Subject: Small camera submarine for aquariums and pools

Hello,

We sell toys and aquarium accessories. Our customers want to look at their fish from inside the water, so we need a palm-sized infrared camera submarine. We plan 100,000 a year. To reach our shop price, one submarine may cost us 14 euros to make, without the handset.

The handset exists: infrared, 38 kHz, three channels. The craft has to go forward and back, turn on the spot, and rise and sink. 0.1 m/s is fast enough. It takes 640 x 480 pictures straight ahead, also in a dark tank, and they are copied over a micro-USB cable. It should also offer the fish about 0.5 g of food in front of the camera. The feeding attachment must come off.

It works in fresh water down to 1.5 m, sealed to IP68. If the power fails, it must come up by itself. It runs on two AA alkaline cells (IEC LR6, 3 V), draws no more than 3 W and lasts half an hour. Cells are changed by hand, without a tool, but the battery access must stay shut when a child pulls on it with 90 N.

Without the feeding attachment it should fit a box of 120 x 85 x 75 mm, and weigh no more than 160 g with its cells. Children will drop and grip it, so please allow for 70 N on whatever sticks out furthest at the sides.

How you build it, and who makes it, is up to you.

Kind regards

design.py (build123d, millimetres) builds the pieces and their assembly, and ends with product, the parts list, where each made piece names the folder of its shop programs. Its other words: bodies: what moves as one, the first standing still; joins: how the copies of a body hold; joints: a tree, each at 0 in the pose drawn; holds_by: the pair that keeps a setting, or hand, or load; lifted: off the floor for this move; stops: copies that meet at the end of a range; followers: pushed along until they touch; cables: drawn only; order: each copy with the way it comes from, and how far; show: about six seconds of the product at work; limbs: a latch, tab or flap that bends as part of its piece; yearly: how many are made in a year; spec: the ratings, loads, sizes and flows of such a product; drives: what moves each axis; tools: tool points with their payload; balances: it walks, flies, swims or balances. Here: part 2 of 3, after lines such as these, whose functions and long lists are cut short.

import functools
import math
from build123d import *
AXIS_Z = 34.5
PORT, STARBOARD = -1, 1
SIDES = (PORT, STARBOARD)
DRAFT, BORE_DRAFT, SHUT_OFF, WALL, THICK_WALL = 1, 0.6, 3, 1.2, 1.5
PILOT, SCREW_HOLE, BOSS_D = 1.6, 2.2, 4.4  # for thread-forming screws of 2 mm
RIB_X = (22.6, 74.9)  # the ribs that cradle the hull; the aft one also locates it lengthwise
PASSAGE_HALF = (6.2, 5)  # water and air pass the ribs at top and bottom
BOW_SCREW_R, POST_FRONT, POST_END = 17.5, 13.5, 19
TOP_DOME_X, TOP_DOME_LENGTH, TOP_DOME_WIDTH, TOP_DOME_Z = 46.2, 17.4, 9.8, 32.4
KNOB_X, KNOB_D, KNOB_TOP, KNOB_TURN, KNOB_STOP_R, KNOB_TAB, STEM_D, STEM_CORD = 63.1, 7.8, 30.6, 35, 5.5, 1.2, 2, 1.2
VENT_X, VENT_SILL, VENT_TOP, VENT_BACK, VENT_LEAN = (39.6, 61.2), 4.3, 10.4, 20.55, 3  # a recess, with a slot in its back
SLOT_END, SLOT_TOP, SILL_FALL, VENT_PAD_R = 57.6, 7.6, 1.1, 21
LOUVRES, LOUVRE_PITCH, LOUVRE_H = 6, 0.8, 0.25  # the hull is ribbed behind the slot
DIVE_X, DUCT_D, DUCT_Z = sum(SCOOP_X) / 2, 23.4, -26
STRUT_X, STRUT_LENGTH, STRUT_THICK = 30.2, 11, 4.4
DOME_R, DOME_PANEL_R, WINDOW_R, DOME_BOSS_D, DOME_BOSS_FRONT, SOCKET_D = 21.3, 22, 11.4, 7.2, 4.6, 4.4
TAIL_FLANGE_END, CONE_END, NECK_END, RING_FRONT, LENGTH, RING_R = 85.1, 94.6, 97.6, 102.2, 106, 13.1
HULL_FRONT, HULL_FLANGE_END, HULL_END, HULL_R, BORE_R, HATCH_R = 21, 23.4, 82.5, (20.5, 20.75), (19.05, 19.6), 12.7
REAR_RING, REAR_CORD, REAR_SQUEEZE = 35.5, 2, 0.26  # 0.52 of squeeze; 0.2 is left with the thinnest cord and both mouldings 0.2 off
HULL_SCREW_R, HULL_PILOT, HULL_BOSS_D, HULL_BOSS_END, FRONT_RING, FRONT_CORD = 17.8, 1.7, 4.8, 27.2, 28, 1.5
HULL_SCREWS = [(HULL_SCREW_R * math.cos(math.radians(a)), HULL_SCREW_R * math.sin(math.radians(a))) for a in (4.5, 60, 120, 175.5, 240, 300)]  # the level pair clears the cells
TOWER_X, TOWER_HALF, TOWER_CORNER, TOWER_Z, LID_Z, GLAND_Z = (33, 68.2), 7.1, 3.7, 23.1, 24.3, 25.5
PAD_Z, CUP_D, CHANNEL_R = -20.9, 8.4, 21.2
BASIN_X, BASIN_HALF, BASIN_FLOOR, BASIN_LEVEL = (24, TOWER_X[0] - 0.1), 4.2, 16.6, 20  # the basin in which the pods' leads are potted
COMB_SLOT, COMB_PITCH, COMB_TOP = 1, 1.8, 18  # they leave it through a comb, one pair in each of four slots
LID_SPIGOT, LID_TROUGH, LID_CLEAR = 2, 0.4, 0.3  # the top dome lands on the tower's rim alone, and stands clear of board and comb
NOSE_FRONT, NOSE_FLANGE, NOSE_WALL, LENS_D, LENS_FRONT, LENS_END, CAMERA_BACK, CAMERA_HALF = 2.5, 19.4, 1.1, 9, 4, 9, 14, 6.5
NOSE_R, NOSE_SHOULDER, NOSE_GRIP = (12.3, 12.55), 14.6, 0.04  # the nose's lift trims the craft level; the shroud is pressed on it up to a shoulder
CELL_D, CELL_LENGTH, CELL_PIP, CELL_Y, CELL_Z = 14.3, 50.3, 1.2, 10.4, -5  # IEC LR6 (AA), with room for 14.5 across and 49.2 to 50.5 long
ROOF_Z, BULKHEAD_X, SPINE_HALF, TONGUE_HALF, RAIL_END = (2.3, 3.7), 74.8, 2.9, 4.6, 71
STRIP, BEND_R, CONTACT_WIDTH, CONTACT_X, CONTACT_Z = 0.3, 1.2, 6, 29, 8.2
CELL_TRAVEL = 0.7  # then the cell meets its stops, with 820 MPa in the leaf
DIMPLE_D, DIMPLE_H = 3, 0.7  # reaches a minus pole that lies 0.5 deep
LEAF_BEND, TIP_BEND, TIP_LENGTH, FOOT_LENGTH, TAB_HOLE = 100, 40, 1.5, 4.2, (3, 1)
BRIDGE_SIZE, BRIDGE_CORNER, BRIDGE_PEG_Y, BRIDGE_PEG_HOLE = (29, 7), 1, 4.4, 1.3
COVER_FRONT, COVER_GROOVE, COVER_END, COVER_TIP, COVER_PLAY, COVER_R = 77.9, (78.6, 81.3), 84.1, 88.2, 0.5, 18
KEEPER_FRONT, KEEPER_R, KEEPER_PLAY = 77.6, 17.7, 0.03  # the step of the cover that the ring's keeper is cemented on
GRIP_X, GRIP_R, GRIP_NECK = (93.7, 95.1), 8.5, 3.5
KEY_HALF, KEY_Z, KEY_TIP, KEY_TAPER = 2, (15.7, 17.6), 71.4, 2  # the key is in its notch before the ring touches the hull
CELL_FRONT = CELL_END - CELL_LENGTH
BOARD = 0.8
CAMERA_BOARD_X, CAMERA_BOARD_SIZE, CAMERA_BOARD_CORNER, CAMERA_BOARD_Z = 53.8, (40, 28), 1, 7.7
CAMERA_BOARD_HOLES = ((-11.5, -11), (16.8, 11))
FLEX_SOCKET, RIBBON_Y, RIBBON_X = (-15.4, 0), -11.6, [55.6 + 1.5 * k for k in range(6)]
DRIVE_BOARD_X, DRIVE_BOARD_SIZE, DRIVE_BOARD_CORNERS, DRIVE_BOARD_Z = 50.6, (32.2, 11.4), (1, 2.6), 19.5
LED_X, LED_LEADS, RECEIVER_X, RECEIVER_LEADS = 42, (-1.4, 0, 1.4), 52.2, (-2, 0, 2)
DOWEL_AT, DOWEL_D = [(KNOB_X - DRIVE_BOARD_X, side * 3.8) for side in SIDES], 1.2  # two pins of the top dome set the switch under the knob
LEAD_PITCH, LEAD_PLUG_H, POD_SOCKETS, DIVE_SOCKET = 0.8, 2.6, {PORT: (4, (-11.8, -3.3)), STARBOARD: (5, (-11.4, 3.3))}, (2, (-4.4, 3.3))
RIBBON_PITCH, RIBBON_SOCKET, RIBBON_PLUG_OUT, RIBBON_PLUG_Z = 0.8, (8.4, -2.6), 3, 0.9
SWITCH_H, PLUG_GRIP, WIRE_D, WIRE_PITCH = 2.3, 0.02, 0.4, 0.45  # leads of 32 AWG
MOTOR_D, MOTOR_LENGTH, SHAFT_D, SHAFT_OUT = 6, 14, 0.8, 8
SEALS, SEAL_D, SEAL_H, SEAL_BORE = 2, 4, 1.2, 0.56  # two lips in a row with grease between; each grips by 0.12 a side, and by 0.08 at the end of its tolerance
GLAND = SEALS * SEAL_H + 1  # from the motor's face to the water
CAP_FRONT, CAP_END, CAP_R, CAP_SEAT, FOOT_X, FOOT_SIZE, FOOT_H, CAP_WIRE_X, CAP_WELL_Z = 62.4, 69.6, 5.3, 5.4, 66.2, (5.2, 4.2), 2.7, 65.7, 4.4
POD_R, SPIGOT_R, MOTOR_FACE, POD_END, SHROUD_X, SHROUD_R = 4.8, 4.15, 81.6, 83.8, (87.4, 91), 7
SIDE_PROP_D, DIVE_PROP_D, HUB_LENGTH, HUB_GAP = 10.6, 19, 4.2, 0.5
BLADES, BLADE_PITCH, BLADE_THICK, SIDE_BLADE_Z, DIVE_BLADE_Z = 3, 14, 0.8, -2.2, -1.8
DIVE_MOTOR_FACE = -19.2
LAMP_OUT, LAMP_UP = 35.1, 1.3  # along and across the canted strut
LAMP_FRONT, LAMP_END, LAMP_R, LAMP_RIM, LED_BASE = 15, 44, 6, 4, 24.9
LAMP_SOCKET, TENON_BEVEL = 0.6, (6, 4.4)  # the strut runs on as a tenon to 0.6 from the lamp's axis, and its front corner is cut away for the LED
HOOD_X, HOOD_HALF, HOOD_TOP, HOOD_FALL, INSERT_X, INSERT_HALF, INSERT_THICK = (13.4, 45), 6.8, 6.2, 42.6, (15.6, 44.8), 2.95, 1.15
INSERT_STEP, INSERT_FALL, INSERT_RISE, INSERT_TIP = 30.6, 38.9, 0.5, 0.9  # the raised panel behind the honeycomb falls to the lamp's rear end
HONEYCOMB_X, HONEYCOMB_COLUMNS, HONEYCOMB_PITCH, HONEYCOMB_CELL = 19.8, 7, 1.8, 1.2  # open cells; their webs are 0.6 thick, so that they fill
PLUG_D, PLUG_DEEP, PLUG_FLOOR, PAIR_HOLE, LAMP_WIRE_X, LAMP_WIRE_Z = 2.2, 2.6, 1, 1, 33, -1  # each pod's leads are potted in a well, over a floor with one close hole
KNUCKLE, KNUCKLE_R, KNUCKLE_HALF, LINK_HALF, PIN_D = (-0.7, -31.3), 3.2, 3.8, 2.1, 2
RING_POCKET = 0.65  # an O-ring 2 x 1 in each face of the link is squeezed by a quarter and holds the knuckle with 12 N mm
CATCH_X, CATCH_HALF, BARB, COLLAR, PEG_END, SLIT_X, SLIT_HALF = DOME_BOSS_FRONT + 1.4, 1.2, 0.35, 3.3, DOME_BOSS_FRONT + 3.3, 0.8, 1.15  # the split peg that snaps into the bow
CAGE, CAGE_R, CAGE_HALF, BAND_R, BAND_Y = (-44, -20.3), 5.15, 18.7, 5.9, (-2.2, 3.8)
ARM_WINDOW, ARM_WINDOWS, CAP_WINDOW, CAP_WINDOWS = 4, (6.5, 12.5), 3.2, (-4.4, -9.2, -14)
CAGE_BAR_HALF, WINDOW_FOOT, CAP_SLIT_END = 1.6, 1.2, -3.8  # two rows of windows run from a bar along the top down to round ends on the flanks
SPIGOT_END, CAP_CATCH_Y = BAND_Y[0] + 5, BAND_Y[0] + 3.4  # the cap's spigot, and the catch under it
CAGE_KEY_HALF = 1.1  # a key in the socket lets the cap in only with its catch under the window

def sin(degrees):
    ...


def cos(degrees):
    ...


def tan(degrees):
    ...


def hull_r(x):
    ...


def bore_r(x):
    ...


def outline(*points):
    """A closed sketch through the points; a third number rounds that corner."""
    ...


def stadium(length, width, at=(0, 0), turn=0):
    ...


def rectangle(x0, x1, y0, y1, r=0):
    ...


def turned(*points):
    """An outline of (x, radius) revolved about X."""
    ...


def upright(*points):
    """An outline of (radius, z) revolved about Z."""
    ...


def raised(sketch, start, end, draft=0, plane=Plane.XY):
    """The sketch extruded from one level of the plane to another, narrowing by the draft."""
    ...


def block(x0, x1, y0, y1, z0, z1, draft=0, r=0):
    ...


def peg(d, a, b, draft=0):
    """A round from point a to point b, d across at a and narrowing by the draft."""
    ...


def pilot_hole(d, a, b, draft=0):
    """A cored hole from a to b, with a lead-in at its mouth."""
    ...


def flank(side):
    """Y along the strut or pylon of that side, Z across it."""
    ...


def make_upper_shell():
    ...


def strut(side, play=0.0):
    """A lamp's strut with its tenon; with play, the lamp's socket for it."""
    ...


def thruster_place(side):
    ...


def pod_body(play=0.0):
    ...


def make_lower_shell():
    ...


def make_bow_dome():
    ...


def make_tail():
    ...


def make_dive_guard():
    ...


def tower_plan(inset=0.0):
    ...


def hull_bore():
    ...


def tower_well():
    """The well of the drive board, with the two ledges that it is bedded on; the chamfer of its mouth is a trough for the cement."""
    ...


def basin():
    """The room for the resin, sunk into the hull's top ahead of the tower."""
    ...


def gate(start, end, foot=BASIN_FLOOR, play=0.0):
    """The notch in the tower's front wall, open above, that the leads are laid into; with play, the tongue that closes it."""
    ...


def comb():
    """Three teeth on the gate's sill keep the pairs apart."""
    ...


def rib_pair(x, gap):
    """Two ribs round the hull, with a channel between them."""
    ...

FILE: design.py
def cell_stops(side):
    """Two ribs beside the leaf stop the cell's can. The port cell lies with its plus pole ahead."""
    y, end = side * CELL_Y, CELL_FRONT - CELL_TRAVEL + (CELL_PIP if side == PORT else 0)
    plans = (rectangle(y + side * (CONTACT_WIDTH / 2 + 0.5), side * 19, CELL_Z - 1.2, CELL_Z + 0.4), rectangle(y - 0.9, y + 0.9, CELL_Z - CELL_D / 2 - 1.5, CELL_Z - 4.4))
    return [raised(plan, HULL_FLANGE_END - 0.5, end, DRAFT, Plane.YZ) for plan in plans]


def louvres(side):
    """Lengthwise steps on the hull's flank, seen through the vent."""
    r, levels = hull_r(VENT_X[0]) + LOUVRE_H, [SLOT_TOP + 0.2 - k * LOUVRE_PITCH for k in range(LOUVRES)]
    return [block(VENT_X[0] - 1, SLOT_END + 3, side * 17, side * (math.sqrt(r * r - z * z) + (z - 2) * tan(DRAFT)), 2, z, DRAFT) for z in levels]


def make_hull():
    with BuildPart() as hull:
        add(turned((HULL_FRONT, 0), (HULL_FRONT, HULL_R[0]), (HULL_END, HULL_R[1]), (HULL_END, 0)))
        add(raised(tower_plan(-0.09), 18, TOWER_Z, DRAFT))
        add(peg(CUP_D + 3.4, (DIVE_X, 0, -18.5), (DIVE_X, 0, PAD_Z), DRAFT))
        for side in SIDES:
            add([rib & block(0, 90, side * PASSAGE_HALF[1], side * 30, -30, 30) for rib in rib_pair(RIB_X[1], 1.1)])  # they straddle the shell's aft rib
            add([rib & block(0, 90, side * 11, side * 30, -8, 30) for x in (LAMP_WIRE_X, CAP_WIRE_X) for rib in rib_pair(x, 1.1)])  # channels for the pods' leads
            add(louvres(side))
        add(block(DIVE_X - 2.4, DIVE_X + 2.4, HULL_R[0] - 0.6, CHANNEL_R, 0, -2.4, DRAFT))  # pad for the gate, which stands free in the starboard scoop
        add(hull_bore(), mode=Mode.SUBTRACT)
        add(raised(rectangle(-BASIN_HALF - WALL, BASIN_HALF + WALL, BASIN_FLOOR - WALL - 0.2, BORE_R[0] + 0.6), HULL_FLANGE_END - 0.5, TOWER_X[0] + WALL, DRAFT, Plane.YZ))  # the basin's floor and walls
        for y, z in HULL_SCREWS:
            add(peg(HULL_BOSS_D, (HULL_FLANGE_END - 0.5, y, z), (HULL_BOSS_END, y, z), DRAFT))
        for side in SIDES:  # the carrier's roof slides in under these ribs
            add(raised(rectangle(side * 17, side * 19.3, ROOF_Z[1] + 0.1, ROOF_Z[1] + 1.5), HULL_FLANGE_END - 0.5, HULL_BOSS_END + 4, DRAFT, Plane.YZ))
            add(raised(rectangle(side * 16.9, side * 19.2, ROOF_Z[1] - 0.9, ROOF_Z[1] + 0.4), HULL_FLANGE_END - 0.5, HULL_BOSS_END - 0.1, DRAFT, Plane.YZ))
            rail = raised(rectangle(side * CELL_Y - 1.05, side * CELL_Y + 1.05, -18, CELL_Z - CELL_D / 2 - 0.1), HULL_FLANGE_END - 0.5, RAIL_END, BORE_DRAFT, Plane.YZ)
            ramp = raised(outline((0, 0), (RAIL_END - 30, 0), (RAIL_END, -17.4), (0, -20)), -20, 20, plane=Plane.XZ)
            add(rail & ramp & peg(2 * HULL_R[0] - 1, (0, 0, 0), (90, 0, 0)))  # the cell rides up on this rail
            add(cell_stops(side))
        for y, z in HULL_SCREWS:
            add(pilot_hole(HULL_PILOT, (HULL_FRONT, y, z), (HULL_BOSS_END - 1.1, y, z)), mode=Mode.SUBTRACT)
        add(pilot_hole(2 * HATCH_R, (HULL_FRONT, 0, 0), (HULL_FLANGE_END, 0, 0)), mode=Mode.SUBTRACT)
        mean = (FRONT_RING + FRONT_CORD) / 2  # face groove for an O-ring 28 x 1.5
        add(turned((HULL_FRONT, mean - 1.05), (HULL_FRONT + 1.15, mean - 0.95), (HULL_FRONT + 1.15, mean + 0.95), (HULL_FRONT, mean + 1.05)), mode=Mode.SUBTRACT)
        add([tower_well(), basin(), gate(BASIN_X[1] - 1, TOWER_X[0] + WALL + 1)], mode=Mode.SUBTRACT)
        add(comb())
        add(pilot_hole(CUP_D + 0.1, (DIVE_X, 0, PAD_Z), (DIVE_X, 0, -17)), mode=Mode.SUBTRACT)
    return hull.part


def nose_r(x):
    return NOSE_R[0] + (NOSE_R[1] - NOSE_R[0]) * (x - NOSE_FRONT) / (NOSE_FLANGE - NOSE_FRONT)


def make_hull_nose():
    """A clear cup over the camera. Its pane stands behind the bow's window, with water between the two."""
    r, pane, seat = HATCH_R - 0.08, NOSE_FRONT + NOSE_WALL, nose_r(NOSE_SHOULDER)
    with BuildPart() as nose:
        add(turned((NOSE_FRONT, 0), (NOSE_FRONT, NOSE_R[0], 1.2), (NOSE_SHOULDER, seat), (NOSE_SHOULDER + 0.3, seat + 0.3), (NOSE_FLANGE, NOSE_R[1] + 0.3, 0.8), (NOSE_FLANGE, HULL_R[0] - 0.1), (HULL_FRONT, HULL_R[0] - 0.1),
                   (HULL_FRONT, r, 0.25), (HULL_FRONT + 1.3, r), (HULL_FRONT + 1.6, r - 0.3), (HULL_FRONT + 1.6, r - NOSE_WALL), (pane, NOSE_R[0] - NOSE_WALL, 0.6), (pane, 0)))
        for y, z in HULL_SCREWS:
            add(peg(SCREW_HOLE, (NOSE_FLANGE, y, z), (HULL_FRONT, y, z)), mode=Mode.SUBTRACT)
    return nose.part


def blister(wall=0.0):
    """The clear dome over receiver and status light; with a wall, the room in it."""
    part = raised(stadium(TOP_DOME_LENGTH - 2 * wall, TOP_DOME_WIDTH - 2 * wall, (TOP_DOME_X, 0)), TOWER_Z, TOP_DOME_Z - wall, DRAFT)
    return part.fillet(4.3 - wall, part.edges().group_by(Axis.Z)[-1])


def tongue():
    """It hangs free in the gate, over the comb, and dams the resin."""
    x0, x1 = TOWER_X[0], TOWER_X[0] + WALL + 0.1
    return gate(x0, x1, COMB_TOP + LID_CLEAR, LID_CLEAR / 2) & block(x0, x1, -4, 4, TOWER_Z, BASIN_FLOOR, BORE_DRAFT)


def make_top_dome():
    top, foot = DRIVE_BOARD_Z + BOARD, TOWER_Z - LID_SPIGOT
    with BuildPart() as lid:
        add(raised(tower_plan(), TOWER_Z, LID_Z))
        add(blister())
        add(peg(5.7, (KNOB_X, 0, LID_Z), (KNOB_X, 0, GLAND_Z)))
        for side in SIDES:
            add(Pos(KNOB_X, 0, 0) * Rot(0, 0, side * KNOB_TURN) * block(-KNOB_STOP_R - 1.1, 0.55 - KNOB_STOP_R, -side * (KNOB_TAB + 0.02), -side * (KNOB_TAB + 2.2), LID_Z, LID_Z + 1.1))
        add(raised(tower_plan(WALL + 0.03), TOWER_Z, foot, BORE_DRAFT))
        add(raised(tower_plan(WALL + 1.03), foot, TOWER_Z, BORE_DRAFT), mode=Mode.SUBTRACT)
        add(blister(1.1), mode=Mode.SUBTRACT)
        add(tongue())
        for x, y in DOWEL_AT:
            r = DOWEL_D / 2 - 0.04
            add(Pos(DRIVE_BOARD_X + x, y, 0) * upright((0, TOWER_Z), (1.35, TOWER_Z), (1.3, top + LID_CLEAR), (r, top + LID_CLEAR), (r, top - 0.35), (r - 0.35, DRIVE_BOARD_Z), (0, DRIVE_BOARD_Z)))
        add(pilot_hole(3.7, (KNOB_X, 0, GLAND_Z), (KNOB_X, 0, GLAND_Z - 1.5)), mode=Mode.SUBTRACT)  # gland for an O-ring 2 x 1.2
        add(peg(STEM_D + 0.2, (KNOB_X, 0, TOWER_Z), (KNOB_X, 0, GLAND_Z)), mode=Mode.SUBTRACT)
    return lid.part


def usb_window():
    """Passes a micro-USB plug's overmould of 11 x 8."""
    z = CAMERA_BOARD_Z + BOARD + 1.3
    return raised(rectangle(-5.7, 5.7, z - 4.1, z + 4.1, 1), BULKHEAD_X - 1, BULKHEAD_X + 30, plane=Plane.YZ)


def cell_window(side):
    """Passes a cell through the bulkhead."""
    y, turn = side * CELL_Y, math.degrees(math.atan2(CELL_Z, side * CELL_Y))
    with BuildSketch() as window:
        with Locations((y, CELL_Z)):
            Circle(CELL_D / 2 + 0.25)
            Rectangle(12, 8.4, rotation=turn, align=(Align.MIN, Align.CENTER))
        add(rectangle(-30, 30, ROOF_Z[0], 10), mode=Mode.SUBTRACT)
    return raised(window.sketch, BULKHEAD_X - 2, BULKHEAD_X + 30, plane=Plane.YZ)


def camera_pocket():
    """Open ahead and above: the camera's board is bonded against its back."""
    half = CAMERA_HALF + 0.05
    return raised(rectangle(-half, half, -half, 10, 1), CAMERA_BACK - 10, CAMERA_BACK, plane=Plane.YZ)


def camera_bracket():
    """It reaches through the hatch, so that the camera is plugged in and tried before the carrier goes into the hull."""
    front, back, half = CAMERA_BACK - 2, CAMERA_BACK + WALL, CAMERA_HALF + WALL
    with BuildPart() as bracket:
        add([block(front, back, -half, half, ROOF_Z[0], end, BORE_DRAFT) for end in (ROOF_Z[1], -half)])
        add(raised(rectangle(-half - 1, half + 1, -half, 10, 3.6), front, back, plane=Plane.YZ), mode=Mode.INTERSECT)
        add(block(back - 0.5, HULL_FLANGE_END + 1, -TONGUE_HALF, TONGUE_HALF, *ROOF_Z))
        web = outline((back - 0.5, ROOF_Z[0]), (HULL_FLANGE_END + 1, ROOF_Z[0]), (HULL_FLANGE_END + 1, ROOF_Z[0] - 0.6), (back - 0.5, -4))
        add(raised(web, -1, 1, plane=Plane.XZ) & block(0, 90, -0.55, 0.55, ROOF_Z[0], -5, BORE_DRAFT))
        add(camera_pocket(), mode=Mode.SUBTRACT)
    return bracket.part


def make_carrier():
    parting, rear, lower = sum(ROOF_Z) / 2, bore_r(BULKHEAD_X - 1.4) - 0.2, BULKHEAD_X - 0.6
    with BuildPart() as carrier:
        add(block(HULL_FLANGE_END, BULKHEAD_X, -20, 20, *ROOF_Z))
        add(block(BULKHEAD_X - 0.8, BULKHEAD_X + 0.8, -20, 20, ROOF_Z[0], 20, BORE_DRAFT))
        add(block(lower - 0.8, lower + 0.8, -20, 20, ROOF_Z[0], -20, BORE_DRAFT))  # with the cells, the bulkhead bars the cover's key all round
        add([cell_window(side) for side in SIDES], mode=Mode.SUBTRACT)
        x0, x1 = DIVE_X + CUP_D / 2 + 0.1, lower + 0.8  # the spine parts the cells, and the dive cup locks it
        add(block(x0, x1, -SPINE_HALF, SPINE_HALF, ROOF_Z[0], -20, BORE_DRAFT))
        add(block(x0 + THICK_WALL, x1 - THICK_WALL, THICK_WALL - SPINE_HALF, SPINE_HALF - THICK_WALL, -20, ROOF_Z[0], BORE_DRAFT), mode=Mode.SUBTRACT)
        for side in SIDES:  # its front half is a tunnel, open below, that slides over the dive motor's leads
            add(block(HULL_BOSS_END + 1, DIVE_X - CUP_D / 2 + 0.1, side * (SPINE_HALF - THICK_WALL), side * SPINE_HALF, ROOF_Z[0], -20, BORE_DRAFT))
        add(turned((HULL_FLANGE_END, 0), (HULL_FLANGE_END, BORE_R[0] - 0.6), (HULL_FLANGE_END + 0.5, BORE_R[0] - 0.2), (lower - 0.8, rear), (BULKHEAD_X + 1, rear), (BULKHEAD_X + 1, 0)), mode=Mode.INTERSECT)
        for side in SIDES:
            y = side * CELL_Y
            add(block(HULL_FLANGE_END - 1, CONTACT_X - BOSS_D / 2 - 0.2, y - CONTACT_WIDTH / 2 - 0.15, y + CONTACT_WIDTH / 2 + 0.15, 0, 5), mode=Mode.SUBTRACT)
            add(block(HULL_FLANGE_END - 1, HULL_BOSS_END + 0.2, side * 15.2, side * 21, 0, 5), mode=Mode.SUBTRACT)  # clears a boss of the hull
            add(peg(BOSS_D, (CONTACT_X, y, parting), (CONTACT_X, y, CONTACT_Z), DRAFT))
            add(pilot_hole(PILOT + 0.05, (CONTACT_X, y, CONTACT_Z), (CONTACT_X, y, ROOF_Z[0]), BORE_DRAFT), mode=Mode.SUBTRACT)
        for x, y in CAMERA_BOARD_HOLES:
            add(peg(BOSS_D, (CAMERA_BOARD_X + x, y, parting), (CAMERA_BOARD_X + x, y, CAMERA_BOARD_Z), DRAFT))
            add(pilot_hole(PILOT + 0.05, (CAMERA_BOARD_X + x, y, CAMERA_BOARD_Z), (CAMERA_BOARD_X + x, y, ROOF_Z[0]), BORE_DRAFT), mode=Mode.SUBTRACT)
            add(block(CAMERA_BOARD_X + x - 2, CAMERA_BOARD_X + x + 2, -math.copysign(13.2, y), -math.copysign(14.4, y), parting, CAMERA_BOARD_Z, DRAFT))  # rest under the other edge
        add(block(HULL_FLANGE_END - 1, CONTACT_X - BOSS_D / 2 - 0.2, TONGUE_HALF, CELL_Y, 0, 5), mode=Mode.SUBTRACT)  # for the dive motor's leads
        add(camera_bracket())
        add(usb_window(), mode=Mode.SUBTRACT)
        add(block(BULKHEAD_X - 2, BULKHEAD_X + 2, -KEY_HALF - 0.2, KEY_HALF + 0.2, 21, KEY_Z[0] - 0.4, DRAFT), mode=Mode.SUBTRACT)  # for the cover's key
    return carrier.part


def cover_cone(wall=0.0):
    """The cover's hollow cone gives lift astern; with a wall, the room in it and in the grip's neck."""
    return turned((KEEPER_FRONT, 0), (KEEPER_FRONT, COVER_R - wall), (COVER_END - wall / 2, COVER_R - 0.1 - wall), (COVER_TIP - wall - 0.3, 15 - wall / 2, 2.4 - wall), (COVER_TIP - wall, GRIP_NECK - wall, 0.5),
                  (GRIP_X[1] - 0.2 - wall, GRIP_NECK - wall - 0.1), (GRIP_X[1] - 0.2 - wall, 0))


def cover_land():
    return bore_r(COVER_FRONT) - 0.1


def make_battery_cover():
    """The ring's seat is open ahead, so that one piece of steel forms it without a seam. The greased ring of 40 Shore A slides at about 20 N; two fingers hook behind the head of the grip."""
    (front, rear), land, root = COVER_GROOVE, cover_land(), bore_r(sum(COVER_GROOVE) / 2) - REAR_CORD * (1 - REAR_SQUEEZE)  # seat for an O-ring 35.5 x 2
    key = raised(rectangle(-KEY_HALF, KEY_HALF, *KEY_Z), COVER_END + 2, KEY_TIP, BORE_DRAFT, Plane.YZ)
    with BuildPart() as cover:
        add(cover_cone() & block(rear, LENGTH, -30, 30, -30, 30))
        add(turned((KEEPER_FRONT, 0), (KEEPER_FRONT, KEEPER_R - 0.2), (KEEPER_FRONT + 0.2, KEEPER_R), (front, KEEPER_R), (front, root - 0.02), (rear, root + 0.02, 0.4), (rear, land),
                   (HULL_END + COVER_PLAY - 0.1, land, 0.5), (HULL_END + COVER_PLAY, HULL_R[1]), (COVER_END - 0.18, HULL_R[1]), (COVER_END, COVER_R + 0.4, 1.2), (COVER_END + 1.2, COVER_R - 1.4), (COVER_END + 1.2, 0)))
        add(turned((GRIP_X[0] - 1.2, 0), (GRIP_X[0] - 1.2, GRIP_NECK - 0.4), (GRIP_X[0] - 0.1, GRIP_NECK + 0.4, 0.8), (GRIP_X[0], GRIP_R, 0.4), (GRIP_X[1] - 0.2, GRIP_R, 0.4), (GRIP_X[1], 0)))
        add(cover_cone(1.3) - key, mode=Mode.SUBTRACT)
        seat = [raised(rectangle(-20, 20, CELL_Z - 0.75, CELL_Z + 0.75), COVER_TIP, COVER_FRONT, BORE_DRAFT, Plane.YZ), peg(BOSS_D, (COVER_TIP, 0, CELL_Z), (COVER_FRONT, 0, CELL_Z), BORE_DRAFT),
                *[raised(rectangle(side * CELL_Y - 0.7, side * CELL_Y + 0.7, CELL_Z - 3.5, CELL_Z + 3.5), COVER_TIP, COVER_FRONT, BORE_DRAFT, Plane.YZ) for side in SIDES]]
        add(seat[0].fuse(*seat[1:]) & cover_cone(0.6))  # ribs behind the bridge
        add(pilot_hole(PILOT + 0.05, (COVER_FRONT, 0, CELL_Z), (COVER_TIP - 3, 0, CELL_Z), BORE_DRAFT), mode=Mode.SUBTRACT)
        add(peg(BRIDGE_PEG_HOLE - 0.2, (COVER_FRONT, BRIDGE_PEG_Y, CELL_Z), (COVER_FRONT - STRIP, BRIDGE_PEG_Y, CELL_Z)))
        taper = outline((KEY_TIP, -0.6), (KEY_TIP + KEY_TAPER, -KEY_HALF), (KEEPER_FRONT, -KEY_HALF - 1), (KEEPER_FRONT, KEY_HALF + 1), (KEY_TIP + KEY_TAPER, KEY_HALF), (KEY_TIP, 0.6))
        add(key & raised(taper, 0, 30) & peg(2 * KEEPER_R - 0.4, (KEEPER_FRONT, 0, 0), (KEY_TIP, 0, 0), BORE_DRAFT))
    return cover.part


def make_ring_keeper():
    """The front wall of the rear ring's groove; it leads the cover into the hull."""
    bore, land, rear = KEEPER_R + KEEPER_PLAY, cover_land(), COVER_GROOVE[0]
    with BuildPart() as keeper:
        revolve(outline((KEEPER_FRONT, bore), (KEEPER_FRONT, land - 0.4), (KEEPER_FRONT + 0.4, land), (rear, land), (rear, bore)), Axis.X)
    return keeper.part


def contact_path():
    """The leaf's bends, from the screw hole: where the first begins, and the straight between the two."""
    mid, lean = BEND_R + STRIP / 2, LEAF_BEND - 90
    drop = CONTACT_Z + STRIP / 2 - CELL_Z
    straight = (drop - mid * (1 + sin(lean)) - mid * sin(lean)) / cos(lean)
    crest = -mid * cos(lean) + straight * sin(lean) + mid * (1 - cos(lean)) + STRIP / 2
    return CELL_FRONT - CONTACT_X - crest, straight


def make_cell_contact():
    start, straight = contact_path()
    mid = BEND_R + STRIP / 2
    with BuildPart() as contact:
        with BuildSketch(Plane.XZ):
            with BuildLine() as path:
                foot = Line((FOOT_LENGTH, STRIP / 2), (start, STRIP / 2))
                knee = JernArc(foot @ 1, foot % 1, mid, LEAF_BEND)
                leaf = Line(knee @ 1, knee @ 1 + (knee % 1) * straight)
                crest = JernArc(leaf @ 1, leaf % 1, mid, -TIP_BEND)
                Line(crest @ 1, crest @ 1 + (crest % 1) * TIP_LENGTH)
            trace(path.wire(), STRIP)
        extrude(amount=CONTACT_WIDTH / 2, both=True)
        add(peg(SCREW_HOLE, (0, 0, -1), (0, 0, 1)), mode=Mode.SUBTRACT)
        add(peg(TAB_HOLE[1], (TAB_HOLE[0], 0, -1), (TAB_HOLE[0], 0, 1)), mode=Mode.SUBTRACT)
    return contact.part


def make_cell_bridge():
    with BuildPart() as bridge:
        with BuildSketch():
            RectangleRounded(*BRIDGE_SIZE, BRIDGE_CORNER)
            Circle(SCREW_HOLE / 2, mode=Mode.SUBTRACT)
            with Locations((BRIDGE_PEG_Y, 0)):
                Circle(BRIDGE_PEG_HOLE / 2, mode=Mode.SUBTRACT)
        extrude(amount=STRIP)
        for side in SIDES:
            for z, mode in ((STRIP, Mode.ADD), (0, Mode.SUBTRACT)):
                add(peg(DIMPLE_D + 2 * DIMPLE_H, (side * CELL_Y, 0, z), (side * CELL_Y, 0, z + DIMPLE_H), 45), mode=mode)
    return bridge.part


def make_camera_board():
    with BuildPart() as board:
        with BuildSketch():
            RectangleRounded(*CAMERA_BOARD_SIZE, CAMERA_BOARD_CORNER)
            with Locations(*CAMERA_BOARD_HOLES):
                Circle(SCREW_HOLE / 2, mode=Mode.SUBTRACT)
        extrude(amount=BOARD)
    return board.part


def make_drive_board():
    x, y, (front, rear) = DRIVE_BOARD_SIZE[0] / 2, DRIVE_BOARD_SIZE[1] / 2, DRIVE_BOARD_CORNERS
    with BuildPart() as board:
        extrude(outline((-x, -y, front), (x, -y, rear), (x, y, rear), (-x, y, front)), BOARD)
        with Locations(*DOWEL_AT):
            Hole(DOWEL_D / 2)
    return board.part


# ---------------------------------------------------------------- drives
def motor_pocket(depth):
    """From the motor's face at z = 0: the seat that its can is bonded into, the seals' pocket with its lead-in, and the shaft hole."""
    seat, seal, floor = MOTOR_D / 2 + 0.04, SEAL_D / 2, -SEALS * SEAL_H
    rib = raised(outline((MOTOR_D / 2 - 0.02, 0), (MOTOR_D / 2 - 0.02, depth / 2), (seat + 0.3, depth / 2 + 1.5), (seat + 0.3, 0)), -0.3, 0.3, plane=Plane.XZ)
    with BuildPart() as pocket:
        add(upright((0, depth), (seat + 0.36, depth), (seat + (depth - 0.3) * tan(BORE_DRAFT), depth - 0.3), (seat, 0), (seal + 0.25, 0), (seal, -0.45), (seal, floor), (0.55, floor), (0.55, -GLAND - 1), (0, -GLAND - 1)))
        add([Rot(0, 0, turn) * rib for turn in (0, 120, 240)], mode=Mode.SUBTRACT)  # three crush ribs centre the can on the seals
    return pocket.part


AFT = Rot(0, -90, 0)  # lays a piece's -Z aft

def make_thruster_pod():
    front = MOTOR_FACE - MOTOR_LENGTH
    with BuildPart() as pod:
        add(turned((front, 0), (front, SPIGOT_R - 0.3), (front + 0.3, SPIGOT_R), (CAP_END, SPIGOT_R), (CAP_END, 0)))
        add(pod_body())
        add(turned((POD_END, 0), (POD_END, 3.1), (MOTOR_FACE + GLAND, 3, 0.4), (MOTOR_FACE + GLAND, 0)))  # gland
        add(turned((SHROUD_X[0], SHROUD_R - 1.1), (SHROUD_X[0], SHROUD_R), (SHROUD_X[1], SHROUD_R - 0.07, 0.3), (SHROUD_X[1], SHROUD_R - 1.03)))
        rib = outline((CAP_END, POD_R - 0.6), (CAP_END, POD_R + 0.2), (SHROUD_X[0], SHROUD_R - 0.1), (SHROUD_X[0], SHROUD_R - 1.1), (POD_END - 0.8, POD_R), (POD_END - 1.5, POD_R - 0.6))
        for turn in range(45, 360, 90):
            add(Rot(turn, 0, 0) * (raised(rib, -1, 1) & raised(rectangle(0, 10, -0.72, 0.72), SHROUD_X[0], CAP_END, BORE_DRAFT, Plane.YZ)))
        add(Pos(MOTOR_FACE, 0, 0) * AFT * motor_pocket(MOTOR_LENGTH), mode=Mode.SUBTRACT)
    return pod.part


def cap_room():
    front = MOTOR_FACE - MOTOR_LENGTH
    return turned((CAP_FRONT + 1.4, 0), (CAP_FRONT + 1.4, 3.2, 1), (front, 3.3), (front, SPIGOT_R + 0.05), (CAP_END - 0.3, SPIGOT_R + 0.05), (CAP_END, SPIGOT_R + 0.3), (CAP_END, 0))


def make_thruster_cap():
    with BuildPart() as cap:
        add(turned((CAP_FRONT, 0), (CAP_FRONT + 0.4, 3.7, 0.8), (CAP_FRONT + 1.3, 4.1), (CAP_FRONT + 1.5, CAP_R, 0.7), (CAP_END, CAP_R), (CAP_END, 0)))
        add(raised(stadium(FOOT_SIZE[0] + 1.2, FOOT_SIZE[1] + 1, (FOOT_X, 0)), 2.6, CAP_SEAT, DRAFT))
        foot = raised(stadium(*FOOT_SIZE, (FOOT_X, 0)), CAP_SEAT, CAP_SEAT + FOOT_H, BORE_DRAFT)
        add(foot.chamfer(0.3, None, foot.edges().group_by(Axis.Z)[-1]))
        add(block(CAP_FRONT + 2, CAP_END + 2, -2.2, 2.2, -POD_R - 0.1, -CAP_R - 0.9, 10, 1))  # tongue that lies between two ribs of the pod
        add(cap_room(), mode=Mode.SUBTRACT)
        add([peg(PLUG_D, (CAP_WIRE_X, 0, CAP_WELL_Z), (CAP_WIRE_X, 0, 9)), peg(PAIR_HOLE, (CAP_WIRE_X, 0, 0), (CAP_WIRE_X, 0, CAP_WELL_Z))], mode=Mode.SUBTRACT)
    return cap.part


def make_dive_cup():
    top = MOTOR_LENGTH / 2
    flange, bottom = PAD_Z - DIVE_MOTOR_FACE, -GLAND
    with BuildPart() as cup:
        add(upright((0, bottom), (3.2, bottom), (4, flange - 1.1), (CUP_D / 2 + 1.5, flange - 1), (CUP_D / 2 + 1.45, flange), (CUP_D / 2 + 0.02, flange), (CUP_D / 2 - 0.1, top - 0.3), (CUP_D / 2 - 0.3, top), (0, top)))
        add(motor_pocket(top), mode=Mode.SUBTRACT)
    return cup.part


def blade_plan(d):
    """One blade seen along the shaft, pointing along X."""
    r = d / 2
    return outline((0.6, -0.7), (0.6 * r, -0.36 * r, 0.3 * r), (0.97 * r, -0.3 * r, 0.2 * r), (0.97 * r, 0.3 * r, 0.2 * r), (0.6 * r, 0.36 * r, 0.3 * r), (0.6, 0.7))


def propeller(d, hub_d, blade_z):
    """It hangs from z = 0, where the shaft goes in."""
    with BuildPart() as prop:
        r = hub_d / 2
        add(upright((0, 0), (r - 0.06, 0), (r, blade_z), (r - 0.05, -HUB_LENGTH - 0.9, 0.9), (0, -HUB_LENGTH - 0.9)))
        blade = Pos(0, 0, blade_z) * Rot(BLADE_PITCH, 0, 0) * block(0, d, -d, d, -BLADE_THICK / 2, BLADE_THICK / 2) & raised(blade_plan(d), -9, 3)
        for k in range(BLADES):
            add(Rot(0, 0, k * 360 / BLADES) * blade)
        add(pilot_hole(SHAFT_D - 0.05, (0, 0, 0), (0, 0, -HUB_LENGTH)), mode=Mode.SUBTRACT)  # pressed on the plain shaft, it holds five times the stall torque
    return prop.part


def make_side_propeller():
    return propeller(SIDE_PROP_D, 2.8, SIDE_BLADE_Z)


def make_dive_propeller():
    return propeller(DIVE_PROP_D, 3.6, DIVE_BLADE_Z)


# ---------------------------------------------------------------- lamps
def lamp_profile(wall):
    r = LAMP_R - wall
    return [(LAMP_FRONT + wall, 0), (LAMP_FRONT + wall + 0.3, r, 0.5), (STRUT_X + 2, r, 25), (LAMP_END - wall - 0.8, r - 1.5, 2.4 - wall), (LAMP_END - wall, 0)]


@functools.cache
def lamp_tub(wall=0.0):
    """The lamp's tub, round below and upright above its axis; with a wall, the room in it."""
    side = lamp_profile(wall)
    plan = outline(*side, *[(p[0], -p[1], p[2]) for p in side[-2:0:-1]])
    with BuildPart() as tub:
        add(turned(*side))
        split(bisect_by=Plane.XY, keep=Keep.BOTTOM)
        loft([plan.face(), Pos(STRUT_X, 0, LAMP_RIM) * (Pos(-STRUT_X, 0, 0) * plan.face()).transform_geometry(Matrix([[1.005, 0, 0, 0], [0, 1.016, 0, 0], [0, 0, 1, 0], [0, 0, 0, 1]]))], ruled=True)
    return tub.part


def lamp_socket(side):
    """Takes the strut's tenon, and the two leads in their well."""
    floor = LAMP_SOCKET - PLUG_DEEP
    with BuildPart() as socket:
        add(Pos(0, -side * LAMP_OUT, -LAMP_UP) * flank(-side) * strut(side, 0.05))
        add(peg(PLUG_D, (LAMP_WIRE_X, -side * floor, LAMP_WIRE_Z), (LAMP_WIRE_X, -side * LAMP_SOCKET, LAMP_WIRE_Z)))
        add(peg(PAIR_HOLE, (LAMP_WIRE_X, -side * (floor - PLUG_FLOOR - 0.2), LAMP_WIRE_Z), (LAMP_WIRE_X, -side * floor, LAMP_WIRE_Z)))
    return socket.part


def lamp_body(side):
    with BuildPart() as lamp:
        add(lamp_tub())
        add(lamp_tub(1.1), mode=Mode.SUBTRACT)
        x0, x1, end = STRUT_X - STRUT_LENGTH / 2 - 1.2, STRUT_X + STRUT_LENGTH / 2 + 1.2, LAMP_SOCKET - 1.2
        plan = ((x0, 8), (x0, end + TENON_BEVEL[1] + 0.6), (x0 + TENON_BEVEL[0] + 0.8, end), (x1, end), (x1, 8))
        pad = raised(outline(*[(x, -side * y) for x, y in plan]), -7, STRUT_THICK / 2 + 1.2, BORE_DRAFT)  # the socket's walls
        cradle = block(LED_BASE - 2.4, LED_BASE - 1, -8, 8, -7, 0, BORE_DRAFT)
        back = block(LED_BASE, LED_BASE + 1.3, -8, 8, -7, -1.7, BORE_DRAFT)
        well = block(LAMP_WIRE_X - PLUG_D, LAMP_WIRE_X + PLUG_D, -side * (LAMP_SOCKET - PLUG_DEEP - PLUG_FLOOR - 0.07), -side * 8, -7, LAMP_WIRE_Z + PLUG_D, BORE_DRAFT)
        add(pad.fuse(cradle, back, well) & lamp_tub(0.5))
        add(peg(5.05, (LED_BASE - 3, 0, 0), (LED_BASE - 0.5, 0, 0)), mode=Mode.SUBTRACT)  # for an LED of 5 mm
        add(lamp_socket(side), mode=Mode.SUBTRACT)
    return lamp.part


def make_port_lamp():
    return lamp_body(PORT)


def make_starboard_lamp():
    with BuildPart() as lamp:
        add(lamp_body(PORT))
        mirror(about=Plane.XZ, mode=Mode.REPLACE)
    return lamp.part


def insert_plan(play=0.0, runs_on=0):
    return rectangle(INSERT_X[0] - play, INSERT_X[1] + runs_on, -INSERT_HALF - play, INSERT_HALF + play, 0.6)


def make_lamp_hood():
    x0, x1 = HOOD_X
    with BuildPart() as hood:
        edge = [(x0, 3, 6), (x0 + 1.4, HOOD_HALF, 1.2), (STRUT_X + 4, HOOD_HALF, 20), (x1 - 1, HOOD_HALF - 1.5, 2), (x1, 2, 4)]
        add(raised(outline(*edge, *[(x, -y, r) for x, y, r in edge[::-1]]), LAMP_RIM, HOOD_TOP))
        add(raised(outline((-8, 0), (-8, LAMP_RIM + 0.6), (-INSERT_HALF - 0.9, HOOD_TOP), (INSERT_HALF + 0.9, HOOD_TOP), (8, LAMP_RIM + 0.6), (8, 0)), 0, 50, plane=Plane.YZ), mode=Mode.INTERSECT)
        add(raised(outline((x0 - 1, 0), (x0 - 1, LAMP_RIM + 0.5), (INSERT_X[0] - 0.4, HOOD_TOP + 0.05), (HOOD_FALL, HOOD_TOP + 0.05), (x1 + 1, LAMP_RIM + 0.5), (x1 + 1, 0)), -9, 9, plane=Plane.XZ), mode=Mode.INTERSECT)
        add(raised(insert_plan(0.05, 2), HOOD_TOP - INSERT_THICK, HOOD_TOP + 1), mode=Mode.SUBTRACT)
        for side in SIDES:  # clips over the tub's rim
            add(block(STRUT_X - 2.6, STRUT_X + 2.6, side * (LAMP_R + 0.16), side * (LAMP_R + 1.16), LAMP_RIM + 0.9, STRUT_THICK / 2 + 0.3))
            add(block(LAMP_FRONT + 2, LED_BASE - 2, side * (LAMP_R - 2.1), side * (LAMP_R - 1.1), LAMP_RIM, LAMP_RIM - 1, 3))
        for side in SIDES:  # a rib along each shoulder
            add(block(INSERT_X[0] + 1, STRUT_X + 6, side * (INSERT_HALF + 1.8), side * (INSERT_HALF + 2.9), LAMP_RIM + 0.6, HOOD_TOP - 0.15, 10, 0.4))
        add(block(LED_BASE - 2.3, LED_BASE - 1.1, -2, 2, LAMP_RIM, 2.5, DRAFT))  # holds the LED in its cradle
    return hood.part


def make_lamp_insert():
    top = INSERT_THICK + INSERT_RISE
    with BuildPart() as insert:
        extrude(insert_plan(), top, taper=DRAFT)
        side = outline((0, 0), (0, INSERT_THICK), (INSERT_STEP - 0.6, INSERT_THICK), (INSERT_STEP, top), (INSERT_FALL, top), (INSERT_X[1], INSERT_TIP), (INSERT_X[1], 0))
        add(raised(side, -4, 4, plane=Plane.XZ), mode=Mode.INTERSECT)
        with BuildSketch(Plane.XY.offset(INSERT_THICK)) as cells:  # the half cells along both edges are left closed, as their pins would break
            with Locations(*[(HONEYCOMB_X + k * HONEYCOMB_PITCH * cos(30), n * HONEYCOMB_PITCH / 2) for k in range(HONEYCOMB_COLUMNS) for n in range(k % 2 - 2, 3, 2)]):
                RegularPolygon(HONEYCOMB_CELL / 2, 6, major_radius=False)
            fillet(cells.vertices(), 0.25)
        extrude(amount=-INSERT_THICK, mode=Mode.SUBTRACT)
    return insert.part


# ---------------------------------------------------------------- feeder
def peg_slit():
    return raised(rectangle(-SLIT_HALF, SLIT_HALF, -BOW_SCREW_R - 3.8, -BOW_SCREW_R + 4), PEG_END + 2, SLIT_X, BORE_DRAFT, Plane.YZ)


def make_feeder_link():
    (x, z), top, r = KNUCKLE, -BOW_SCREW_R, LINK_HALF
    with BuildPart() as link:
        add(raised(outline((x - 0.7, top), (x + 3.4, top), (x + 4.6, top - 4), (x + 2.2, z), (x - 2.2, z)), -LINK_HALF, LINK_HALF, plane=Plane.XZ))
        add(peg(2 * KNUCKLE_R - 0.3, (x, -LINK_HALF, z), (x, LINK_HALF, z)))
        add(Pos(x, 0, z) * Rot(0, 62, 0) * raised(outline((2, 0), (KNUCKLE_R + 0.4, 0), (KNUCKLE_R + 0.3, 0.9), (2, 2)), -LINK_HALF, LINK_HALF, plane=Plane.XZ))  # stops the arm on its way down
        add(peg(2 * r, (x - 0.7, 0, top), (DOME_BOSS_FRONT, 0, top)))
        # The peg is short enough to swing clear about the edge of its collar: about 1 N at the cage tips it out, and 12 N pulls it out
        taper = raised(outline((DOME_BOSS_FRONT, -r), (DOME_BOSS_FRONT + 0.8, -r), (PEG_END, -0.8), (PEG_END, 0.8), (DOME_BOSS_FRONT + 0.8, r), (DOME_BOSS_FRONT, r)), -r, r, plane=Plane.XZ)
        plan = raised(outline((DOME_BOSS_FRONT, -r), (CATCH_X, -r), (PEG_END, 0.4 - r), (PEG_END, r - 0.4), (CATCH_X, r), (DOME_BOSS_FRONT, r)), -3, 3)
        add(Pos(0, 0, top) * (peg(2 * r + 0.9, (0, 0, 0), (PEG_END, 0, 0)) & taper & plan))
        add(peg(2 * COLLAR, (DOME_BOSS_FRONT - 1.2, 0, top), (DOME_BOSS_FRONT, 0, top)))
        for side in SIDES:
            crest = SOCKET_D / 2 + BARB
            barb = outline(*[(u, side * v) for u, v in ((CATCH_X - 0.3, 0.6), (CATCH_X - 0.3, r - 0.1), (CATCH_X + 0.65, crest), (CATCH_X + 0.8, crest), (PEG_END, r - 0.2), (PEG_END, 0.6))])
            add(raised(barb, top - CATCH_HALF + 0.4, top + CATCH_HALF - 0.4))
            add(peg(4.5, (x, side * LINK_HALF, z), (x, side * (LINK_HALF - RING_POCKET), z)), mode=Mode.SUBTRACT)
            add(raised(outline((x + 0.1, top - 4.2, 0.4), (x + 2.7, top - 4.9, 0.4), (x + 1.8, z + 4, 0.4), (x - 0.6, z + 4, 0.4)), side * 0.6, side * 3, plane=Plane.XZ), mode=Mode.SUBTRACT)
        add(peg_slit(), mode=Mode.SUBTRACT)
        add(peg(PIN_D + 0.25, (x, -3, z), (x, 3, z)), mode=Mode.SUBTRACT)
    return link.part


def capsule(start, end, r):
    """Half of the cage along Y, from its open start to its round end."""
    shape = turned((start, 0), (start, r + 0.1), (end, r - 0.1, r - 0.15), (end, 0))
    return Pos(CAGE[0], 0, CAGE[1]) * Rot(0, 0, 90) * shape


def cage_windows(places, width):
    (x, z), half, high = CAGE, width / 2, CAGE_R + 2
    with BuildPart() as windows:
        for y in places:
            section = outline((y - half + 0.05, z + WINDOW_FOOT, half - 0.1), (y + half - 0.05, z + WINDOW_FOOT, half - 0.1), (y + half + 0.08, z + high), (y - half - 0.08, z + high))
            for side in SIDES:
                add(raised(section, x, x + side * high, plane=Plane.YZ) & block(x + side * (CAGE_BAR_HALF - 0.05), x + side * high, -30, 30, z + high, z, DRAFT))
    return windows.part


def arm_room():
    """The inside of the arm's half of the cage, with the socket for the cap."""
    with BuildPart() as room:
        add(capsule(BAND_Y[0], CAGE_HALF - 1.1, CAGE_R - 1.1))
        add(pilot_hole(2 * CAGE_R - 0.7, (CAGE[0], BAND_Y[0], CAGE[1]), (CAGE[0], SPIGOT_END + 0.2, CAGE[1]), BORE_DRAFT))
    return room.part


def catch_window():
    return block(CAGE[0] - 1.1, CAGE[0] + 1.1, CAP_CATCH_Y, SPIGOT_END + 0.2, CAGE[1] - 8, CAGE[1], DRAFT)


def fork_slot():
    x, z = KNUCKLE
    with BuildPart() as slot:
        add(peg(2 * KNUCKLE_R, (x, -LINK_HALF - 0.1, z), (x, LINK_HALF + 0.1, z)))
        add(block(x - KNUCKLE_R, x + 9, -LINK_HALF - 0.1, LINK_HALF + 0.1, z, z + 9))
        add(block(x, x + 9, -LINK_HALF - 0.1, LINK_HALF + 0.1, z - KNUCKLE_R - 1, z))
    return slot.part


def make_feeder_arm():
    (x, z), (cx, cz) = KNUCKLE, CAGE
    with BuildPart() as arm:
        add(raised(outline((x - 2, z + 2.3), (x - 14, z + 1.3, 30), (x - 27, z + 1.3, 2), (cx + 2, cz + 2), (cx, cz - 5), (x - 29, z - 1.3, 4), (x - 18, z - 1.6, 30), (x - 2, z - 2.8)), BAND_Y[0], -BAND_Y[0], plane=Plane.XZ))
        for side in SIDES:
            add(peg(2 * KNUCKLE_R, (x, 0, z), (x, side * KNUCKLE_HALF, z), DRAFT))
            add(raised(outline((x - 1.5, z + 2.5), (x - 5, z + 2), (x - 5, z - 2.3), (x - 1.5, z - 2.7)), 0, side * (KNUCKLE_HALF - 0.4), 4, Plane.XZ))
        add(peg(2 * BAND_R, (cx, BAND_Y[0], cz), (cx, BAND_Y[1], cz), DRAFT))
        add(capsule(BAND_Y[1], CAGE_HALF, CAGE_R))
        add([arm_room(), cage_windows(ARM_WINDOWS, ARM_WINDOW), catch_window(), fork_slot()], mode=Mode.SUBTRACT)
        key = outline(*[(cx + side * half, y) for side in SIDES for half, y in ((0.4, BAND_Y[0] + 0.3), (CAGE_KEY_HALF, BAND_Y[0] + 1.5), (CAGE_KEY_HALF, SPIGOT_END + 0.4))[::side]])
        add(raised(key, cz + CAGE_R - 1, cz + CAGE_R))
        add(peg(PIN_D - 0.08, (x, -5, z), (x, 5, z)), mode=Mode.SUBTRACT)
        for side in SIDES:
            add(peg(PIN_D + 2, (x, side * KNUCKLE_HALF, z), (x, side * (KNUCKLE_HALF - 0.4), z), 30), mode=Mode.SUBTRACT)
    return arm.part


def cage_cap_room():
    with BuildPart() as room:
        add(capsule(SPIGOT_END, 1.1 - CAGE_HALF, CAGE_R - 1.6))
    return room.part


def cage_keyway():
    """In the top of the cap's spigot, with a flared mouth."""
    (x, z), half = CAGE, CAGE_KEY_HALF + 0.15
    return raised(outline(*[(x + side * out, y) for side in SIDES for out, y in ((half - 0.05, BAND_Y[0]), (half, SPIGOT_END - 1.2), (half + 0.7, SPIGOT_END))[::side]]), z + 2, z + 6)


def make_cage_cap():
    (x, z), r = CAGE, CAGE_R - 0.48
    with BuildPart() as cap:
        add(capsule(BAND_Y[0], -CAGE_HALF, CAGE_R))
        add(Pos(x, 0, z) * Rot(0, 0, 90) * turned((BAND_Y[0], 0), (BAND_Y[0], r), (SPIGOT_END - 0.3, r - 0.05), (SPIGOT_END, r - 0.25), (SPIGOT_END, 0)))
        barb = [(CAP_CATCH_Y - 0.15, 4), (CAP_CATCH_Y - 0.15, r - 0.15), (CAP_CATCH_Y + 0.5, r + 0.48), (CAP_CATCH_Y + 0.7, r + 0.48), (SPIGOT_END, r - 0.25), (SPIGOT_END, 4)]
        add(raised(outline(*[(y, z - down) for y, down in barb]), x - 0.8, x + 0.8, plane=Plane.YZ))
        add([cage_cap_room(), cage_windows(CAP_WINDOWS, CAP_WINDOW), cage_keyway()], mode=Mode.SUBTRACT)
        for side in SIDES:  # two slits make a spring finger of the underside
            add(block(x + side * 0.9, x + side * 2.5, CAP_SLIT_END, SPIGOT_END + 1, z - 7, z, DRAFT), mode=Mode.SUBTRACT)
    return cap.part


# ---------------------------------------------------------------- bought parts
def screw(d, length, triangle=False):
    """A pan head screw for plastics, with a cross or a triangular recess."""
    head, high = round(1.9 * d, 1), 0.83 * d
    with BuildPart() as part:
        add(upright((0, -length), (0.1 * d, -length), (d / 2, 0.8 * d - length), (d / 2, 0), (head / 2, 0), (head / 2, 0.58 * high), (0.34 * head, high), (0, high)))
        with BuildSketch(Plane.XY.offset(high)):
            if triangle:
                RegularPolygon(1.15, 3)
            else:
                Rectangle(d, 0.25 * d)
                Rectangle(0.25 * d, d)
        extrude(amount=-0.6 * high, mode=Mode.SUBTRACT)
    return part.part


def o_ring(bore, cord):
    with BuildPart() as ring:
        Torus((bore + cord) / 2, cord / 2)
    return ring.part


def make_motor():
    return upright((SHAFT_D / 2 + 0.02, 0), (MOTOR_D / 2 - 0.2, 0), (MOTOR_D / 2, 0.2), (MOTOR_D / 2, MOTOR_LENGTH), (0, MOTOR_LENGTH), (0, MOTOR_LENGTH - 2), (SHAFT_D / 2 + 0.02, MOTOR_LENGTH - 2))


def make_motor_shaft():
    return upright((0, -SHAFT_OUT), (SHAFT_D / 2 - 0.1, -SHAFT_OUT), (SHAFT_D / 2, 0.1 - SHAFT_OUT), (SHAFT_D / 2, MOTOR_LENGTH - 2.05), (0, MOTOR_LENGTH - 2.05))


def make_shaft_seal():
    """Its rim is squeezed in the pocket. The lip, 0.2 thick, points to the water out of a store of grease; a pair drags 0.025 mN m."""
    rim, lip = SEAL_D / 2 + 0.15, SEAL_BORE / 2
    return upright((rim, 0), (rim, 0.3 - SEAL_H), (rim - 0.25, -SEAL_H), (1.4, -SEAL_H), (1.4, -0.25), (0.85, -0.25), (lip + 0.2, -0.95), (lip, -0.95), (lip, -0.8), (0.72, 0))


def make_cell():
    r = CELL_D / 2
    return upright((0, 0), (r - 0.4, 0), (r, 0.5), (r, CELL_LENGTH - CELL_PIP - 0.5), (r - 0.4, CELL_LENGTH - CELL_PIP), (2.55, CELL_LENGTH - CELL_PIP), (2.55, CELL_LENGTH), (0, CELL_LENGTH))


def make_lamp_led():
    with BuildPart() as led:
        add(upright((0, 0), (2.9, 0), (2.9, 1), (2.5, 1), (2.5, 8.6, 2.45), (0, 8.6)))
        add(block(-0.25, 0.25, -1.5, 1.5, 0, -4))
    return led.part


def make_camera():
    r, holder = LENS_D / 2, LENS_END
    with BuildPart() as camera:
        add(turned((LENS_FRONT + 0.4, 0), (LENS_FRONT + 0.9, 1.6), (LENS_FRONT + 0.9, 2.2), (LENS_FRONT, 3.2), (LENS_FRONT, r - 0.3), (LENS_FRONT + 0.3, r), (holder, r), (holder, 0)))
        for turn in range(0, 360, 20):  # knurl of the focus ring
            add(Rot(turn, 0, 0) * block(LENS_FRONT, LENS_FRONT + 2, -0.25, 0.25, r - 0.3, r + 1), mode=Mode.SUBTRACT)
        add(raised(rectangle(-5, 5, -5, 5, 0.8), holder, CAMERA_BACK - 1, plane=Plane.YZ))
        add(raised(rectangle(-CAMERA_HALF, CAMERA_HALF, -CAMERA_HALF, CAMERA_HALF, 1), CAMERA_BACK - 1, CAMERA_BACK, plane=Plane.YZ))
    return camera.part


def make_receiver():
    """A Minicast case of 5 x 6.95 x 4.8. It lies on its leads, which are bent down and in to a pitch of 2, with the lens up."""
    with BuildPart() as receiver:
        add(block(-7.55, -0.6, -2.5, 2.5, 5.3, 8.1, r=0.5))
        add(Pos(-4.6, 0, 8.1) * upright((0, 0), (2.1, 0), (2.1, 2, 1.9), (0, 2)))
        for y in RECEIVER_LEADS:
            add([block(-0.2, 0.2, y - 0.25, y + 0.25, 0, 7), block(-0.6, 0.2, y - 0.25, y + 0.25, 6.6, 7)])
    return receiver.part


def make_status_led():
    with BuildPart() as led:
        add(upright((0, 4.6), (1.9, 4.6), (1.9, 5.6), (1.5, 5.6), (1.5, 9.7, 1.45), (0, 9.7)))
        for x in LED_LEADS:
            add(block(x - 0.22, x + 0.22, -0.22, 0.22, 0, 4.6))
    return led.part


def make_switch():
    with BuildPart() as switch:
        add(block(-2.5, 2.5, -2.25, 2.25, 0, SWITCH_H))
        add(peg(3.06, (0, 0, 0.5), (0, 0, SWITCH_H)), mode=Mode.SUBTRACT)
    return switch.part


def make_switch_rotor():
    with BuildPart() as rotor:
        add(peg(3, (0, 0, 0.5), (0, 0, SWITCH_H)))
        add([block(-1, 1, -0.55, 0.55, SWITCH_H - 1.5, SWITCH_H), block(-1.2, 1.2, -0.75, 0.75, SWITCH_H, SWITCH_H - 0.2, 45)], mode=Mode.SUBTRACT)
    return rotor.part


def lead_plug(ways, play=0.0):
    """A JST SUR plug as it hangs under the board, with the rib that keys it; with play, its room in the socket."""
    half = LEAD_PITCH * (ways - 1) / 2 + 0.7 + play
    with BuildPart() as plug:
        add(block(-half, half, -0.55 - play, 0.55 + play, -0.5, -LEAD_PLUG_H))
        add(block(half - 0.6 - 2 * play, half, 0, 0.8 + play, -0.5, -LEAD_PLUG_H))
    return plug.part


def lead_socket(ways):
    half = LEAD_PITCH * (ways - 1) / 2 + 1.55
    return block(-half, half, -1.05, 1.05, 0, -1.9) - lead_plug(ways, -PLUG_GRIP)


def ribbon_plug(play=0.0):
    """A Hirose DF52 plug, which goes in from starboard, with the rib that keys it; with play, its room in the socket."""
    half, top, bottom = RIBBON_PITCH * (len(RIBBON_X) - 1) / 2 + 0.7 + play, 0.5 + play - RIBBON_PLUG_Z, -0.5 - play - RIBBON_PLUG_Z
    with BuildPart() as plug:
        add(block(-half, half, -0.7, RIBBON_PLUG_OUT, top, bottom))
        add(block(half - 0.8 - 2 * play, half, -0.7, RIBBON_PLUG_OUT, top + 0.2, top))
        add(block(-half - 0.5, half + 0.5, RIBBON_PLUG_OUT - 1, RIBBON_PLUG_OUT, top, bottom))
    return plug.part


def make_ribbon_socket():
    half = RIBBON_PITCH * (len(RIBBON_X) - 1) / 2 + 1.5
    return block(-half, half, -1.3, 1.5, 0, -1.75) - ribbon_plug(-PLUG_GRIP)


def make_knuckle_pin():
    half = KNUCKLE_HALF - 0.3
    return upright((0, -half), (PIN_D / 2 - 0.2, -half), (PIN_D / 2, 0.3 - half), (PIN_D / 2, half - 0.3), (PIN_D / 2 - 0.2, half), (0, half))


PAIR = (-WIRE_PITCH / 2, WIRE_PITCH / 2)  # the two leads of a pair lie side by side
BEND = 3.1  # radius of a lead's bends, in diameters


def through_basin(side, n):
    """The n-th of a side's four leads: over the basin's rim, down to its floor, and aft to its slot of the comb."""
    x, y, low = BASIN_X[0] + 1.6 + n * WIRE_PITCH, side * ((n // 2 + 0.5) * COMB_PITCH + PAIR[n % 2]), BASIN_FLOOR + WIRE_D / 2
    return [(x, y + side * 0.9, HULL_R[0] + 0.8), (x, y, low + 0.3), (TOWER_X[0] - 1, y, low)]


def make_hull_potting():
    """It fills basin, comb and gate, and is heaped up the tongue to over the tower's rim."""
    face = TOWER_X[0] - 0.02
    with BuildPart() as potting:
        add(basin() & block(0, 90, -9, 9, 0, BASIN_LEVEL))
        heap = outline((face - 3.5, BASIN_LEVEL), (face - 0.15, BASIN_LEVEL), (face, BASIN_LEVEL + 0.8), (face, TOWER_Z + 0.8), (face - 0.7, TOWER_Z + 0.8))
        add(raised(heap, 0.3 - BASIN_HALF, BASIN_HALF - 0.3, plane=Plane.XZ))
        add(gate(BASIN_X[1] - 1, TOWER_X[0] + WALL - 0.1))
        add([tongue(), *comb()], mode=Mode.SUBTRACT)
        for side in SIDES:
            for n in range(4):
                *corners, (x, y, z) = through_basin(side, n)
                with BuildLine() as path:
                    FilletPolyline(*corners, (x + 2.6, y, z - 0.08), radius=BEND * WIRE_D)
                sweep(Plane(path.line @ 0, z_dir=path.line % 0) * Face(Wire.make_circle(WIRE_D / 2)), path.line, mode=Mode.SUBTRACT)
    return potting.part


def make_pod_potting():
    with BuildPart() as potting:
        add(peg(PLUG_D, (0, 0, 0), (0, 0, PLUG_DEEP)))
        for x in PAIR:
            add(peg(WIRE_D, (x, 0, 0), (x, 0, PLUG_DEEP)), mode=Mode.SUBTRACT)
    return potting.part


# ---------------------------------------------------------------- places
HULL = Pos(0, 0, AXIS_Z)
LAMP = {side: HULL * flank(side) * Pos(0, side * LAMP_OUT, LAMP_UP) for side in SIDES}
THRUSTER = {side: HULL * thruster_place(side) for side in SIDES}
MOTORS = [*(THRUSTER[side] * Pos(MOTOR_FACE, 0, 0) * AFT for side in SIDES), HULL * Pos(DIVE_X, 0, DIVE_MOTOR_FACE)]
ON_SHAFT = Pos(0, 0, -GLAND - HUB_GAP)
CAMERA_BOARD = HULL * Pos(CAMERA_BOARD_X, 0, CAMERA_BOARD_Z)
DRIVE_BOARD = HULL * Pos(DRIVE_BOARD_X, 0, DRIVE_BOARD_Z)
DRIVE_TOP = DRIVE_BOARD_Z + BOARD
FORWARD = Rot(0, 90, 0)  # lays a piece's -Z forward

if __name__ == "__main__":
    shell_screw, hull_screw, small_screw = screw(2, 6, True), screw(2, 6), screw(2, 5)
    motor, shaft, seal, pod, cap, side_propeller = make_motor(), make_motor_shaft(), make_shaft_seal(), make_thruster_pod(), make_thruster_cap(), make_side_propeller()
    hood, insert, led, potting, contact, cell = make_lamp_hood(), make_lamp_insert(), make_lamp_led(), make_pod_potting(), make_cell_contact(), make_cell()
    assembly = Compound(children=[
        HULL * make_lower_shell(),  # Lower shell-1
        HULL * make_upper_shell(),  # Upper shell-1
        HULL * make_bow_dome(),  # Bow dome-1
        HULL * make_tail(),  # Tail-1
        HULL * Pos(DIVE_X, 0, 0) * make_dive_guard(),  # Dive guard-1
